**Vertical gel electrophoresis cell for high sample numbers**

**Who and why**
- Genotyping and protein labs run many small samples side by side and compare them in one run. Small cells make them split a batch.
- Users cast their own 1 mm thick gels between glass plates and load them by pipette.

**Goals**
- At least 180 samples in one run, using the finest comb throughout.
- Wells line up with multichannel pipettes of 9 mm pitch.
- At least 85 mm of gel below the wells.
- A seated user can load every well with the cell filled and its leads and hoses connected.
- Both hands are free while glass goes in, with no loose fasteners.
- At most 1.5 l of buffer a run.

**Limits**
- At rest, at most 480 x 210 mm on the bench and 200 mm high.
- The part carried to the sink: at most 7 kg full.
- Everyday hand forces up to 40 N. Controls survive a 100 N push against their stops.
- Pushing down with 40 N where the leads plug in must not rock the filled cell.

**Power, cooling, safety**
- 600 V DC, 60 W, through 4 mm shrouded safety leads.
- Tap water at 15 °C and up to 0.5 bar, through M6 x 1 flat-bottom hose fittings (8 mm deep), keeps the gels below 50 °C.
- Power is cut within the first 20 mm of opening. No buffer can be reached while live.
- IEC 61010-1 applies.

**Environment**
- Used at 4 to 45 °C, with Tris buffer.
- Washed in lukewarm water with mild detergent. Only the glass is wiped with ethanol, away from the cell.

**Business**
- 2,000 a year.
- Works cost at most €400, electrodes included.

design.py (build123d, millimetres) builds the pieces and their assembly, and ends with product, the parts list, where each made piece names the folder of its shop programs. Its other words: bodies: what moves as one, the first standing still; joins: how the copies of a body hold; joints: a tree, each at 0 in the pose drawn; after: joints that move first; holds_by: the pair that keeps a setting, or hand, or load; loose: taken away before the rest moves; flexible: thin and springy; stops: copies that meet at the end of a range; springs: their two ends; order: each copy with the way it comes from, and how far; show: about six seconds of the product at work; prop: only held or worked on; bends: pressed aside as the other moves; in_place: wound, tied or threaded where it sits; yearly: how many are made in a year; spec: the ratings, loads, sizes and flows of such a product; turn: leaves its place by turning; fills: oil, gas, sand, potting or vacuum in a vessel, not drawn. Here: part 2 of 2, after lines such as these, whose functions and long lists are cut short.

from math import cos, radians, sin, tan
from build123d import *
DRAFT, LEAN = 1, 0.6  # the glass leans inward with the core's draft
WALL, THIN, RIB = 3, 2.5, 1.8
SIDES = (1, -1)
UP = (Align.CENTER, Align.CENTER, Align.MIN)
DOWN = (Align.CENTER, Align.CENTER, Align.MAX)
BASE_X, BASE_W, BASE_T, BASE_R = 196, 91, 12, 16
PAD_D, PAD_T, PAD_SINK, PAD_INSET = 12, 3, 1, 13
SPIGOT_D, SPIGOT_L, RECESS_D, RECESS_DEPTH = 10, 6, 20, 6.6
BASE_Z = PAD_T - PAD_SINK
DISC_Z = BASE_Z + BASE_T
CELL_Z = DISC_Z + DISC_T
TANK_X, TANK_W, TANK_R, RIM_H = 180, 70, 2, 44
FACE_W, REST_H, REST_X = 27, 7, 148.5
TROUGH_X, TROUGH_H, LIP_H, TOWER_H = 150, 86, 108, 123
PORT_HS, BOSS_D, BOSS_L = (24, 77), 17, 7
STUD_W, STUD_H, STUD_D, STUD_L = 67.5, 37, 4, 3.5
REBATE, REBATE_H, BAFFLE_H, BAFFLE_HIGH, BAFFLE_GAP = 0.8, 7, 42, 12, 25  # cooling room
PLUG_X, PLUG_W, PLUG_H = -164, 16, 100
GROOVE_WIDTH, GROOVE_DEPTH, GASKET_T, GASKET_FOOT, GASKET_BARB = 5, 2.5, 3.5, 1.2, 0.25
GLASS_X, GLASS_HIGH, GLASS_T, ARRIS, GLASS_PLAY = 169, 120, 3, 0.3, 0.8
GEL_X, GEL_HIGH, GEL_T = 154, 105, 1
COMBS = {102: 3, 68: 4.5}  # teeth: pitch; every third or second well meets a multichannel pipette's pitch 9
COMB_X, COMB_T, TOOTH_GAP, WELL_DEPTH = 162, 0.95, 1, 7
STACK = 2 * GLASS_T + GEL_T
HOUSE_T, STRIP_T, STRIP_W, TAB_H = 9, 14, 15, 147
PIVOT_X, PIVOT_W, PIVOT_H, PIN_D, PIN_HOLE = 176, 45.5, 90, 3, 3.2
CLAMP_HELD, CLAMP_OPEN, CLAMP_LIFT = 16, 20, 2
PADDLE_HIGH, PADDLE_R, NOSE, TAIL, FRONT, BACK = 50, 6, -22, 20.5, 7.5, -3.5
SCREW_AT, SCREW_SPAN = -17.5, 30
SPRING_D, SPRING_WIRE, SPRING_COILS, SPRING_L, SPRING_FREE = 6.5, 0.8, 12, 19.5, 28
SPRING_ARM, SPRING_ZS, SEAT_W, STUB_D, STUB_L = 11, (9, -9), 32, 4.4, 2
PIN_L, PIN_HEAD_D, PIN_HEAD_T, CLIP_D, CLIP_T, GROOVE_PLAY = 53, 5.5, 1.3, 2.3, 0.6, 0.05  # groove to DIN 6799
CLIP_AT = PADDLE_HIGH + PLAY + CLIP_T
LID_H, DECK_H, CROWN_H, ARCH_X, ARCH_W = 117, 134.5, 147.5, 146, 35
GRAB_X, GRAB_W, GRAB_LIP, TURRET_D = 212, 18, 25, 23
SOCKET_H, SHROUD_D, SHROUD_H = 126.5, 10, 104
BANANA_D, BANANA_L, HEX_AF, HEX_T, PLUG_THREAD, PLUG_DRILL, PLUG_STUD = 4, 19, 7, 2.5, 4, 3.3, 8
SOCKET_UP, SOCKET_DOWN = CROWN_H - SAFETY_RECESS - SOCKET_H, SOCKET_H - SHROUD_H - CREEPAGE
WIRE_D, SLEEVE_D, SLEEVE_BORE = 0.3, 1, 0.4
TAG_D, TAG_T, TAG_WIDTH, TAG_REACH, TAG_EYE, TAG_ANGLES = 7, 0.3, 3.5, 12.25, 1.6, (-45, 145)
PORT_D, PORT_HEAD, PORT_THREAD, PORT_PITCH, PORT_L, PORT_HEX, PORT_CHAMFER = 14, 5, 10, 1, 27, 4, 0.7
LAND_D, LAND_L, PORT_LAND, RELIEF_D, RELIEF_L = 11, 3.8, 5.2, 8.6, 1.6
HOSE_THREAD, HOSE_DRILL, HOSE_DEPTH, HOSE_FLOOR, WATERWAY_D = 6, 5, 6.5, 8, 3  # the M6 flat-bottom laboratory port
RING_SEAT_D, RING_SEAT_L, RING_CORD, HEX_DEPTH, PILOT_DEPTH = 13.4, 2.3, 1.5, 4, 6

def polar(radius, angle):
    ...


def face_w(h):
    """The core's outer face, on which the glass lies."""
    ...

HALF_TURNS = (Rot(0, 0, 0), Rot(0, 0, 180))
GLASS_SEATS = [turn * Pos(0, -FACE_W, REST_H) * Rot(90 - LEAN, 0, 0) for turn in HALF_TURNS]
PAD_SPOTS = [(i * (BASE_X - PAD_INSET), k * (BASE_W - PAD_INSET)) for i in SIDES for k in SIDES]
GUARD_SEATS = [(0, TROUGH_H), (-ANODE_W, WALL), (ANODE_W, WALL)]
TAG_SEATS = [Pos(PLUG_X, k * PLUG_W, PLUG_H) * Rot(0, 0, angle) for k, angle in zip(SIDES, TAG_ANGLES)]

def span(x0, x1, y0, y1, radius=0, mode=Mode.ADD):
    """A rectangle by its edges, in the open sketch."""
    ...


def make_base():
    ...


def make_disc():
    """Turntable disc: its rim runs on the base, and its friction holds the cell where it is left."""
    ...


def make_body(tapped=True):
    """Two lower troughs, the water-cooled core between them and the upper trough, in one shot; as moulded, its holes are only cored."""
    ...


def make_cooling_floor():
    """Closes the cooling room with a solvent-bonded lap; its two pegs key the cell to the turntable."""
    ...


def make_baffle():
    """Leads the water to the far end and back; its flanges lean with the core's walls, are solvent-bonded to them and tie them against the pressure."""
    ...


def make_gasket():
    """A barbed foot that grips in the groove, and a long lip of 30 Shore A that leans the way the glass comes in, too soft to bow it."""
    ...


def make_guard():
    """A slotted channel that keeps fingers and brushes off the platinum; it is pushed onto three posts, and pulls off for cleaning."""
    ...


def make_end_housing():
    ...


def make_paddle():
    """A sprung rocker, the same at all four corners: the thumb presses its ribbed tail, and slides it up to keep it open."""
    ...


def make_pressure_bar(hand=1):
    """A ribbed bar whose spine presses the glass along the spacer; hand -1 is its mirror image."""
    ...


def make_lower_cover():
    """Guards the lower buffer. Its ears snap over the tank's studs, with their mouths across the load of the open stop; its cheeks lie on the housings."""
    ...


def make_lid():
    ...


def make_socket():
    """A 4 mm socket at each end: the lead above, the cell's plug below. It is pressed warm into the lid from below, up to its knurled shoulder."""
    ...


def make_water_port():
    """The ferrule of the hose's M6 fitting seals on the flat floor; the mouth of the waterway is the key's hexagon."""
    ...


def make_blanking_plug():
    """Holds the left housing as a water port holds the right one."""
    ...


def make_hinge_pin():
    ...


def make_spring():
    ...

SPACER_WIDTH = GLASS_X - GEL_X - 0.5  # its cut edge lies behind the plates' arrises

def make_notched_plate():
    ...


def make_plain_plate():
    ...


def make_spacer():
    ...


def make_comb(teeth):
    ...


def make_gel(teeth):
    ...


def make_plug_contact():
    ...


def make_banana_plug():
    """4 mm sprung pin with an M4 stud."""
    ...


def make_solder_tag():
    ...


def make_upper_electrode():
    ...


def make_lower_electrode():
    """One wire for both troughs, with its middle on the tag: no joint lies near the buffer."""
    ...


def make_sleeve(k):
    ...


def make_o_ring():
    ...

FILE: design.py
def make_tapping_screw(d, length, head_d, head_t):
    with BuildPart() as screw:
        Cylinder(head_d / 2, head_t, align=UP)
        fillet(screw.edges().sort_by(Axis.Z)[-1], 0.4 * head_t)
        Cylinder(d / 2, length, align=DOWN)
        with Locations((0, 0, head_t)):
            for angle in (0, 90):
                Box(d, d / 4, head_t / 2, rotation=(0, 0, angle), align=DOWN, mode=Mode.SUBTRACT)
    return screw.part


def make_washer():
    """ISO 7093 M5."""
    with BuildPart() as washer:
        Cylinder(7.5, 1, align=DOWN)
        Hole(5.3 / 2)
    return washer.part


def make_clip():
    with BuildPart() as clip:
        with BuildSketch():
            Circle(3)
            Circle(CLIP_D / 2, mode=Mode.SUBTRACT)
            span(-0.95, 0.95, -3, 0, mode=Mode.SUBTRACT)
        extrude(amount=CLIP_T)
    return clip.part


def make_pad():
    with BuildPart() as pad:
        Cone(PAD_D / 2 - 1, PAD_D / 2, PAD_T, align=DOWN)
    return pad.part


CELL = Pos(0, 0, CELL_Z)
ENDS = [CELL * turn * Pos(TANK_X, 0, 0) for turn in HALF_TURNS]  # right, left
PORTS = [end * Plane.YZ.offset(STRIP_T - PORT_HEAD).location * Pos(0, h) for end in ENDS for h in PORT_HS]
SANDWICHES = [CELL * seat for seat in GLASS_SEATS]  # front, rear
CORNERS = {"front right": (1, -1), "rear left": (-1, 1), "rear right": (1, 1), "front left": (-1, -1)}
CLAMPS = [CELL * Plane((i * PIVOT_X, k * PIVOT_W, PIVOT_H), x_dir=(i, 0, 0), z_dir=(0, 0, i * k)).location for i, k in CORNERS.values()]
PIN_HEADS = [CELL * Pos(i * PIVOT_X, k * PIVOT_W, PIVOT_H + PADDLE_HIGH / 2) * HALF_TURNS[k < 0] for i, k in CORNERS.values()]

if __name__ == "__main__":
    pad, gasket, guard, housing, paddle, cover = make_pad(), make_gasket(), make_guard(), make_end_housing(), make_paddle(), make_lower_cover()
    right_bar, left_bar, spring, pin, clip = make_pressure_bar(-1), make_pressure_bar(1), make_spring(), make_hinge_pin(), make_clip()
    port, blanking_plug, port_ring = make_water_port(), make_blanking_plug(), make_o_ring()
    notched, plain, spacer, plug, socket = make_notched_plate(), make_plain_plate(), make_spacer(), make_banana_plug(), make_socket()
    bar_screw = make_tapping_screw(2.9, 9.5, 5.5, 2.4)
    assembly = Compound(children=[
        Pos(0, 0, BASE_Z) * make_base(),  # Base-1
        *[Pos(x, y, PAD_T) * pad for x, y in PAD_SPOTS],  # Rubber pad
        Pos(0, 0, DISC_Z) * make_disc(),  # Turntable disc-1
        Pos(0, 0, DISC_Z - SPIGOT_L) * make_washer(),  # Pivot washer-1
        Pos(0, 0, DISC_Z - SPIGOT_L - 1) * Rot(180, 0, 0) * make_tapping_screw(4.8, 13, 9.1, 4),  # Pivot screw-1
        CELL * make_body(),  # Tank body-1
        CELL * make_cooling_floor(),  # Cooling floor-1
        CELL * Pos(0, 0, BAFFLE_H) * make_baffle(),  # Baffle-1
        *[place * Pos(0, 0, -GROOVE_DEPTH) * gasket for place in SANDWICHES],  # Gasket
        *[CELL * seat * make_solder_tag() for seat in TAG_SEATS],  # Solder tag
        *[CELL * Pos(PLUG_X, k * PLUG_W, PLUG_H + TAG_T) * plug for k in SIDES],  # Banana plug
        *[CELL * Pos(PLUG_X, k * PLUG_W, PLUG_H + TAG_T) * make_plug_contact() for k in SIDES],  # Plug contact
        CELL * make_upper_electrode(),  # Upper electrode-1
        CELL * make_lower_electrode(),  # Lower electrode-1
        CELL * make_sleeve(-1),  # Front sleeve-1
        CELL * make_sleeve(1),  # Rear sleeve-1
        *[CELL * Pos(0, w, h) * guard for w, h in GUARD_SEATS],  # Electrode guard
        *[place * housing for place in ENDS],  # End housing
        *[place * port for place in PORTS[:2]],  # Water port
        *[place * blanking_plug for place in PORTS[2:]],  # Blanking plug
        *[place * Pos(0, 0, BOSS_L + PORT_HEAD - STRIP_T - RING_SEAT_L / 2) * port_ring for place in PORTS],  # Port O-ring
        *[place * paddle for place in CLAMPS],  # Paddle
        *[place * right_bar for place in CLAMPS[:2]],  # Right pressure bar
        *[place * left_bar for place in CLAMPS[2:]],  # Left pressure bar
        *[place * Pos(SCREW_AT, BACK - THIN, k * SCREW_SPAN / 2) * Rot(90, 0, 0) * bar_screw for place in CLAMPS for k in SIDES],  # Bar screw
        *[CELL * Pos(i * (PIVOT_X + SPRING_ARM), k * SEAT_W, PIVOT_H + z) * Rot(-k * 90, 0, 0) * spring for i, k in CORNERS.values() for z in SPRING_ZS],  # Clamp spring
        *[place * pin for place in PIN_HEADS],  # Hinge pin
        *[place * Pos(0, 0, -CLIP_AT) * clip for place in PIN_HEADS],  # E-clip
        *[CELL * turn * Pos(0, STUD_W, STUD_H) * cover for turn in reversed(HALF_TURNS)],  # Lower cover
        *[place * notched for place in SANDWICHES],  # Notched plate
        *[place * Pos(x, 0, GLASS_T) * spacer for place in SANDWICHES for x in (-GEL_X - SPACER_WIDTH, GEL_X)],  # Spacer
        *[place * Pos(0, 0, GLASS_T + GEL_T) * plain for place in SANDWICHES],  # Plain plate
        SANDWICHES[0] * Pos(0, 0, (STACK - COMB_T) / 2) * make_gel(102),  # Fine gel-1
        SANDWICHES[1] * Pos(0, 0, (STACK - COMB_T) / 2) * make_gel(68),  # Coarse gel-1
        SANDWICHES[0] * Pos(0, 0, (STACK - COMB_T) / 2) * make_comb(102),  # Fine comb-1
        SANDWICHES[1] * Pos(0, 0, (STACK - COMB_T) / 2) * make_comb(68),  # Coarse comb-1
        CELL * Pos(0, 0, LID_H) * make_lid(),  # Lid-1
        *[CELL * Pos(PLUG_X, k * PLUG_W, SOCKET_H) * socket for k in SIDES],  # Lid socket
    ])


def at(x, y, h):
    return [x, y, CELL_Z + h]


def copies(name, *numbers):
    return [f"{name}-{n}" for n in numbers]


def made(name, material, finish, **more):
    return name, {"folder": name.lower().replace(" ", "_"), "material": material, "finish": finish, **more}


def put(names, way, travel):
    return {"put": names, "from": way, "travel": travel}


def clamps(side, turn, lift):
    """Joint values for both clamps of one side."""
    return {f"{name}.{way}": value for n, name, i, k, housing in CLAMP_ROWS if k == side for way, value in (("turn", -i * k * turn), ("slide", lift))}


ABOVE, BELOW = [0, 0, 1], [0, 0, -1]
LID_OFF, LID_FREE, GLASS_OUT = 200, 135, 130
COVER_OPEN, COVER_OFF = 92, 72  # where its lip meets the pouring bay, and where it unclips
THUMB = at(PIVOT_X + 13.5, -PIVOT_W - 13, PIVOT_H)  # amid the paddle's ribs
GELS = {"front": (1, -1, "Fine"), "rear": (2, 1, "Coarse")}  # copy, side, comb
BARS = copies("Right pressure bar", 1, 2) + copies("Left pressure bar", 1, 2)
CLAMP_ROWS = [(n, f"{name} clamp", i, k, f"End housing-{1 if i > 0 else 2}") for n, (name, (i, k)) in enumerate(CORNERS.items(), 1)]
ALONG_GLASS = {k: [0, -k * sin(radians(LEAN)), cos(radians(LEAN))] for k in SIDES}
INWARD = {k: [0, -k * cos(radians(LEAN)), -sin(radians(LEAN))] for k in SIDES}
PORT_THREADS = [{"male": True, "d": PORT_THREAD, "pitch": PORT_PITCH, "from": [0, 0, -PORT_LAND - RELIEF_L], "to": [0, 0, -PORT_L]}]
HOSE_THREADS = [{"male": False, "d": HOSE_THREAD, "pitch": 1, "from": [0, 0, PORT_HEAD], "to": [0, 0, PORT_HEAD - HOSE_DEPTH]}]
BANANA = "4 mm banana plug with sprung cage, M4 stud, gold plated, 1000 V 24 A"
WHITE, GREEN = "white plastic", "#1f8a1f plastic"

product = {
    "name": "Vertical gel electrophoresis cell",
    "yearly": 2000,
    # leads, hoses with their fittings, casting clamps, bubble hooks and two more combs come with it
    "pieces": {
        **dict([
            made("Base", "PVC", WHITE),
            made("Turntable disc", "acetal (POM)", "light grey plastic"),
            made("Tank body", "PC", "clear"),
            made("Cooling floor", "PC", "clear"),
            made("Baffle", "PC", "clear"),
            made("Gasket", "silicone", "grey rubber"),
            made("Electrode guard", "PC", "clear"),
            made("End housing", "PC", WHITE),
            made("Water port", "stainless steel 316", "stainless steel", threads=PORT_THREADS + HOSE_THREADS),
            made("Blanking plug", "stainless steel 316", "stainless steel", threads=PORT_THREADS),
            made("Paddle", "PC", WHITE),
            made("Right pressure bar", "PC", GREEN),
            made("Left pressure bar", "PC", GREEN),
            made("Clamp spring", "stainless spring steel 301", "stainless steel"),
            made("Hinge pin", "stainless steel 304", "stainless steel"),
            made("Lower cover", "PC", "clear"),
            made("Notched plate", "soda-lime glass", "clear"),
            made("Plain plate", "soda-lime glass", "clear"),
            made("Spacer", "soda-lime glass", "clear"),
            made("Fine comb", "PC", "clear"),
            made("Coarse comb", "PC", "clear"),
            made("Lid", "PC", "#17501a translucent plastic"),
            made("Lid socket", "brass C360", "gold"),
        ]),
        "Rubber pad": {"bought": "FOOT 12x3"},
        "Pivot washer": {"bought": "large washer ISO7093 M5, 15 x 1, stainless A2", "material": "stainless steel 304", "finish": "stainless steel", "grams": 1.2},
        "Pivot screw": {"bought": "TAPPING 4.8x13", "material": "stainless steel 304", "finish": "stainless steel"},
        "Bar screw": {"bought": "TAPPING 2.9x9.5", "material": "stainless steel 304", "finish": "stainless steel"},
        "E-clip": {"bought": "DIN6799 2.3", "material": "stainless spring steel 301", "finish": "stainless steel"},
        "Port O-ring": {"bought": "ORING 11x1.5", "material": "rubber EPDM"},
        "Banana plug": {"bought": BANANA, "material": "brass", "finish": "gold", "grams": 4,
                        "threads": [{"male": True, "d": PLUG_THREAD, "pitch": 0.7, "from": [0, 0, 0], "to": [0, 0, -PLUG_STUD]}]},
        "Plug contact": {"bought": BANANA, "material": "beryllium copper", "finish": "gold", "flexible": True},
        "Solder tag": {"bought": "solder tag M4, straight", "material": "brass, tinned", "finish": "tinned", "grams": 0.15},
        "Upper electrode": {"bought": "platinum wire 99.99%, 0.3 x 430", "material": "platinum", "finish": "silver", "flexible": True},
        "Lower electrode": {"bought": "platinum wire 99.99%, 0.3 x 1020", "material": "platinum", "finish": "silver", "flexible": True},
        **{name: {"bought": f"PTFE tube {SLEEVE_BORE} x {SLEEVE_D}, {length} long", "material": "PTFE", "finish": WHITE, "flexible": True} for name, length in (("Front sleeve", 168), ("Rear sleeve", 189))},
        **{f"{kind} gel": {"bought": f"polyacrylamide gel {2 * GEL_X} x {GEL_HIGH} x {GEL_T}, {teeth} wells", "material": "polyacrylamide gel", "finish": "clear", "grams": 31, "prop": True}
           for kind, teeth in zip(("Fine", "Coarse"), COMBS)},
    },
    "bodies": {
        "base": ["Base-1", *copies("Rubber pad", 1, 2, 3, 4)],
        "cell": ["Tank body-1", "Turntable disc-1", "Pivot washer-1", "Pivot screw-1", "Cooling floor-1", "Baffle-1", "Upper electrode-1", "Lower electrode-1", "Front sleeve-1", "Rear sleeve-1",
                 *copies("Electrode guard", 1, 2, 3), *copies("Port O-ring", 1, 2, 3, 4), *copies("Clamp spring", *range(1, 9)),
                 *[copy for name in ("Gasket", "Solder tag", "Banana plug", "Plug contact", "End housing", "Water port", "Blanking plug") for copy in copies(name, 1, 2)]],
        "lid": ["Lid-1", *copies("Lid socket", 1, 2)],
        **{name: [f"Paddle-{n}", BARS[n - 1], *copies("Bar screw", 2 * n - 1, 2 * n), f"Hinge pin-{n}", f"E-clip-{n}"] for n, name, *_ in CLAMP_ROWS},
        **{f"{side} cover": [f"Lower cover-{n}"] for side, (n, k, kind) in GELS.items()},
        **{f"{side} sandwich": [f"Plain plate-{n}", *copies("Spacer", 2 * n - 1, 2 * n)] for side, (n, k, kind) in GELS.items()},
        **{f"{side} notched plate": [f"Notched plate-{n}"] for side, (n, k, kind) in GELS.items()},
        **{f"{side} gel": [f"{kind} gel-1"] for side, (n, k, kind) in GELS.items()},
        **{f"{side} comb": [f"{kind} comb-1"] for side, (n, k, kind) in GELS.items()},
    },
    "joins": [
        *[[pad, "Base-1", "glue"] for pad in copies("Rubber pad", 1, 2, 3, 4)],
        ["Tank body-1", "Turntable disc-1", "rests"],  # keyed by the floor's pegs; it lifts off for emptying
        *[[part, "Tank body-1", "glue"] for part in ("Cooling floor-1", "Baffle-1")],
        *[[part, "Tank body-1", "press"] for part in copies("Gasket", 1, 2) + copies("Electrode guard", 1, 2, 3)],
        # each wire is hooked through its tag's eye and soldered on the bench, away from the plastic
        ["Upper electrode-1", "Solder tag-1", "solder"],
        ["Lower electrode-1", "Solder tag-2", "solder"],
        *[[f"{name} electrode-1", "Tank body-1", "tie"] for name in ("Upper", "Lower")],
        *[[cover, "Tank body-1", "snap"] for cover in copies("Lower cover", 1, 2)],
        *[[socket, "Lid-1", "press"] for socket in copies("Lid socket", 1, 2)],
        *[[f"Spacer-{n}", f"Plain plate-{(n + 1) // 2}", "glue"] for n in (1, 2, 3, 4)],
    ],
    "joints": [
        {"name": "turntable", "type": "hinge", "on": "base", "moves": "cell", "at": [0, 0, DISC_Z], "axis": ABOVE, "holds_by": ["Turntable disc-1", "Base-1"]},
        {"name": "lid", "type": "slide", "on": "cell", "moves": "lid", "at": at(0, 0, DECK_H), "axis": ABOVE, "range": [0, LID_OFF], "loose": True},
        # the lid's legs lock the covers, and an open cover keeps the lid off its plugs
        *[{"name": f"{side} cover", "type": "hinge", "on": "cell", "moves": f"{side} cover", "at": at(0, k * STUD_W, STUD_H), "axis": [-k, 0, 0], "range": [0, COVER_OPEN], "holds_by": "hand",
           "after": {"lid": LID_OFF}} for side, (n, k, kind) in GELS.items()],
        # opened and lifted, a clamp falls back to CLAMP_HELD and stays there on the housing's teeth;
        # its range starts at the glass, but with none in it closes 10 degrees further, onto the post
        *[{"name": name, "type": "turn-slide", "on": "cell", "moves": name, "at": at(i * PIVOT_X, k * PIVOT_W, PIVOT_H), "axis": ABOVE,
           "range": {"turn": sorted([0, -i * k * CLAMP_OPEN]), "slide": [0, CLAMP_LIFT]},
           "after": {"lid": LID_OFF, f"{name.split()[0]} cover": COVER_OPEN, f"{name}.turn": -i * k * CLAMP_OPEN}} for n, name, i, k, housing in CLAMP_ROWS],
        *[{"name": f"{side} sandwich", "type": "slide", "on": "cell", "moves": f"{side} sandwich", "at": at(0, k * FACE_W, REST_H), "axis": ALONG_GLASS[k], "range": [0, GLASS_OUT], "loose": True,
           "after": {"lid": LID_OFF, f"{side} cover": COVER_OPEN, **clamps(k, CLAMP_HELD, CLAMP_LIFT)}} for side, (n, k, kind) in GELS.items()],
        *[{"name": f"{side} comb", "type": "slide", "on": f"{side} sandwich", "moves": f"{side} comb", "at": at(0, k * (face_w(TOWER_H) + STACK / 2), TOWER_H), "axis": ALONG_GLASS[k],
           "range": [0, 30], "loose": True, "after": {"lid": LID_OFF}} for side, (n, k, kind) in GELS.items()],
        # gel and notched plate only cling to the plain plate, and are peeled off it after the run, not slid
        *[{"name": f"{side} {part}", "type": "slide", "on": f"{side} sandwich", "moves": f"{side} {part}", "at": at(0, k * (FACE_W + GLASS_T), REST_H), "axis": ALONG_GLASS[k],
           "range": [0, 30], "loose": True, "after": {"lid": LID_OFF, f"{side} comb": 30}} for side, (n, k, kind) in GELS.items() for part in ("notched plate", "gel")],
    ],
    "stops": [
        {"joint": "lid", "at": 0, "between": ["Lid-1", "Tank body-1"]},
        *[{"joint": f"{name}.turn", "at": 0, "between": [BARS[n - 1], f"Plain plate-{1 if k < 0 else 2}"]} for n, name, i, k, housing in CLAMP_ROWS],
        *[{"joint": f"{name}.{way}", "at": end, "between": [f"Paddle-{n}", housing]}
          for n, name, i, k, housing in CLAMP_ROWS for way, end in (("turn", -i * k * CLAMP_OPEN), ("slide", 0), ("slide", CLAMP_LIFT))],
        *[stop for side, (n, k, kind) in GELS.items() for stop in (
            {"joint": f"{side} cover", "at": 0, "between": [f"Lower cover-{n}", "End housing-1"]},
            {"joint": f"{side} cover", "at": COVER_OPEN, "between": [f"Lower cover-{n}", "Tank body-1"]},
            {"joint": f"{side} sandwich", "at": 0, "between": [f"Plain plate-{n}", "Tank body-1"]},
            {"joint": f"{side} comb", "at": 0, "between": [f"{kind} comb-1", f"Spacer-{2 * n}"]})],
    ],
    "springs": [{"copy": f"Clamp spring-{2 * n - 1 + m}", "from": ["cell", at(i * (PIVOT_X + SPRING_ARM), k * SEAT_W, PIVOT_H + z)],
                 "to": [name, at(i * (PIVOT_X + SPRING_ARM), k * (SEAT_W + SPRING_L), PIVOT_H + z)]} for n, name, i, k, housing in CLAMP_ROWS for m, z in enumerate(SPRING_ZS)],
    "bends": [[f"{soft}-{n}", f"{hard}-{n}"] for soft, hard in (("Gasket", "Notched plate"), ("Plug contact", "Lid socket")) for n in (1, 2)],
    "order": [
        {"put": ["Base-1"]},
        put(copies("Rubber pad", 1, 2, 3, 4), BELOW, 10),
        put(["Turntable disc-1"], ABOVE, 20),
        put(["Pivot washer-1"], BELOW, 15),
        put(["Pivot screw-1"], BELOW, 25),
        {"group": "tank", "steps": [
            {"put": ["Tank body-1"]},
            put(["Baffle-1"], BELOW, 70),
            put(["Cooling floor-1"], BELOW, 25),
            put(copies("Solder tag", 1, 2), ABOVE, 40),
            # sleeves and tags go on the wires before these are laid
            *[{"put": [f"{name}-1"], "in_place": "threaded"} for name in ("Upper electrode", "Lower electrode", "Front sleeve", "Rear sleeve")],
            put(copies("Banana plug", 1, 2) + copies("Plug contact", 1, 2), ABOVE, 40),
            put(copies("Electrode guard", 1, 2, 3), ABOVE, 130),
            *[put([f"Gasket-{n}"], [0, k, 0], 60) for n, k, kind in GELS.values()],
            *[put(names, [i, 0, 0], 40) for n, i, fitting in ((1, 1, "Water port"), (2, -1, "Blanking plug"))
              for names in (copies("Port O-ring", 2 * n - 1, 2 * n), [f"End housing-{n}"], copies(fitting, 1, 2))],
            *[step for n, name, i, k, housing in CLAMP_ROWS for step in (
                put(copies("Clamp spring", 2 * n - 1, 2 * n), [0, k, 0], 50),
                {"group": name, "steps": [{"put": [f"Paddle-{n}"]}, put([BARS[n - 1]], [0, -k, 0], 15), put(copies("Bar screw", 2 * n - 1, 2 * n), [0, -k, 0], 20)]},
                {"put": [f"@{name}"], "path": [[0, k * 15, 0], [0, 0, 145]]},
                put([f"Hinge pin-{n}"], ABOVE, 90),
                put([f"E-clip-{n}"], [0, k, 0], 35))],
            *[{"put": [f"Lower cover-{n}"], "turn": {"at": at(0, k * STUD_W, STUD_H), "axis": [-k, 0, 0], "angle": COVER_OFF},
               "path": [[0, k * w, h] for w, h in (polar(5, 180 - COVER_OFF), polar(7, 90 - COVER_OFF), (45, 0))]} for n, k, kind in GELS.values()]]},
        put(["@tank"], ABOVE, 30),
        # the gel is poured between the plates, and the sandwich goes in with cover and clamps open
        *[step for side, (n, k, kind) in GELS.items() for step in (
            {"group": f"{side} sandwich", "steps": [
                {"put": [f"Plain plate-{n}"]},
                put(copies("Spacer", 2 * n - 1, 2 * n), INWARD[k], 10),
                put([f"{kind} gel-1"], INWARD[k], 10),
                put([f"Notched plate-{n}"], INWARD[k], 10),
                put([f"{kind} comb-1"], ALONG_GLASS[k], 30)]},
            put([f"@{side} sandwich"], ALONG_GLASS[k], 145))],
        {"group": "lid", "steps": [{"put": ["Lid-1"]}, put(copies("Lid socket", 1, 2), BELOW, 45)]},
        put(["@lid"], ABOVE, LID_FREE),
    ],
    "show": [
        {"move": {"turntable": 180}, "seconds": 1.8},
        {"move": {"lid": LID_FREE}, "seconds": 1.2},
        {"move": {"rear cover": COVER_OPEN}, "seconds": 0.8},
        {"move": clamps(1, CLAMP_OPEN, 0), "seconds": 0.6},
        {"move": clamps(1, CLAMP_OPEN, CLAMP_LIFT), "seconds": 0.3},
        {"move": {**clamps(1, CLAMP_HELD, CLAMP_LIFT), "rear sandwich": 70}, "seconds": 1.2},
    ],
    "fills": [{"in": "Tank body-1", "of": "water", "litres": 2.2}],
    "spec": {
        "size": [2 * GRAB_X, 2 * BASE_W, CELL_Z + CROWN_H],
        "volts": 600, "watts": 60, "bar": 0.5, "range_c": [4, 45],
        "mates": [["Lid socket-1", "4 mm socket"], ["Banana plug-1", "4 mm plug"], ["Water port-1", "M6 port"]],
        "wetted": ["Tank body-1", "Gasket-1", "Notched plate-1", "Plain plate-1", "Spacer-1", "Fine comb-1", "Electrode guard-1", "Upper electrode-1", "Lower electrode-1", "Front sleeve-1", BARS[0]],
        "meets": ["water", "Tris buffer", "mild detergent"],
        "flows": [{"of": "water", "bar": 0.5, "in": at(TANK_X + BOSS_L, 0, PORT_HS[0]), "out": at(TANK_X + BOSS_L, 0, PORT_HS[1]), "bore": WATERWAY_D}],
        "loads": [{"joint": "front right clamp.turn", "newtons": 100}],
        "acts": [
            {"act": "pull the lid off its plugs", "joint": "lid", "from": 0, "to": LID_FREE, "grip": "Lid-1", "at": at(-GRAB_X + 2, 0, DECK_H - THIN), "hold": "End housing-2",
             "by": ["sprung cages of the two bought plugs"], "curve": [[0, 14], [7, 12], [9, 1.9], [LID_FREE, 1.9]], "source": "worked"},
            {"act": "swing a lower cover open", "joint": "front cover", "from": 0, "to": COVER_OPEN, "grip": "Lower cover-1", "at": at(0, -STUD_W - 8.5, STUD_H + 9), "hold": "Tank body-1",
             "by": [["Lower cover-1", "Tank body-1"]], "curve": [[0, 0.3], [40, 0], [COVER_OPEN, -0.4]], "source": "worked"},
            {"act": "spring clamp", "joint": "front right clamp.turn", "from": 0, "to": CLAMP_OPEN, "grip": "Paddle-1", "at": THUMB, "hold": "End housing-1",
             "by": copies("Clamp spring", 1, 2), "curve": [[0, 19], [CLAMP_OPEN, 32]], "source": "worked"},
            # the springs press the pin against the housing's lugs; as the paddle rises they lean, and help it on
            {"act": "slide the open paddle up onto its catch", "joint": "front right clamp.slide", "from": 0, "to": CLAMP_LIFT, "grip": "Paddle-1",
             "at": THUMB, "hold": "End housing-1",
             "by": [["Hinge pin-1", "End housing-1"], *copies("Clamp spring", 1, 2)], "curve": [[0, 6], [CLAMP_LIFT, 0.5]], "source": "worked"},
            {"act": "lift a sandwich out", "joint": "front sandwich", "from": 0, "to": GLASS_OUT, "grip": "Plain plate-1", "at": at(GLASS_X, GLASS_T / 2 - face_w(TOWER_H) - STACK, TOWER_H), "hold": "Tank body-1",
             "by": [["Plain plate-1", "Tank body-1"]], "curve": [[0, 7], [GLASS_OUT, 6.3]], "source": "worked"},
            {"act": "pull the comb", "joint": "front comb", "from": 0, "to": 30, "grip": "Fine comb-1", "at": at(0, -face_w(DECK_H) - STACK / 2, DECK_H), "hold": "Tank body-1",
             "by": ["suction"], "curve": [[0, 4], [WELL_DEPTH, 1], [8, 0.1], [30, 0.1]], "source": "worked"},
            {"act": "turn the cell round", "joint": "turntable", "from": 0, "to": 180, "grip": "End housing-1", "at": at(TANK_X + STRIP_T, 0, TAB_H - 6), "hold": "Base-1",
             "by": [["Turntable disc-1", "Base-1"]], "curve": [[0, 2.2], [5, 1.8], [180, 1.8]], "source": "worked"},
            {"act": "fitting nut", "mate": "M6 fitting", "grip": "Water port-1", "at": at(TANK_X + STRIP_T, 0, PORT_HS[0]), "hold": "End housing-1",
             "by": ["ferrule of the hose's fitting"], "curve": [[0, 10], [1700, 10], [1800, 400]], "source": "worked"},
            {"act": "plug a lead in", "mate": "4 mm plug", "grip": "Lid socket-1", "at": at(PLUG_X, PLUG_W, SOCKET_H + SOCKET_UP), "hold": "Lid-1",
             "by": ["contact spring of the lead's plug"], "curve": [[0, 0], [4, 8], [6, 5], [SOCKET_UP, 5]], "source": "worked"},
        ],
    },
}
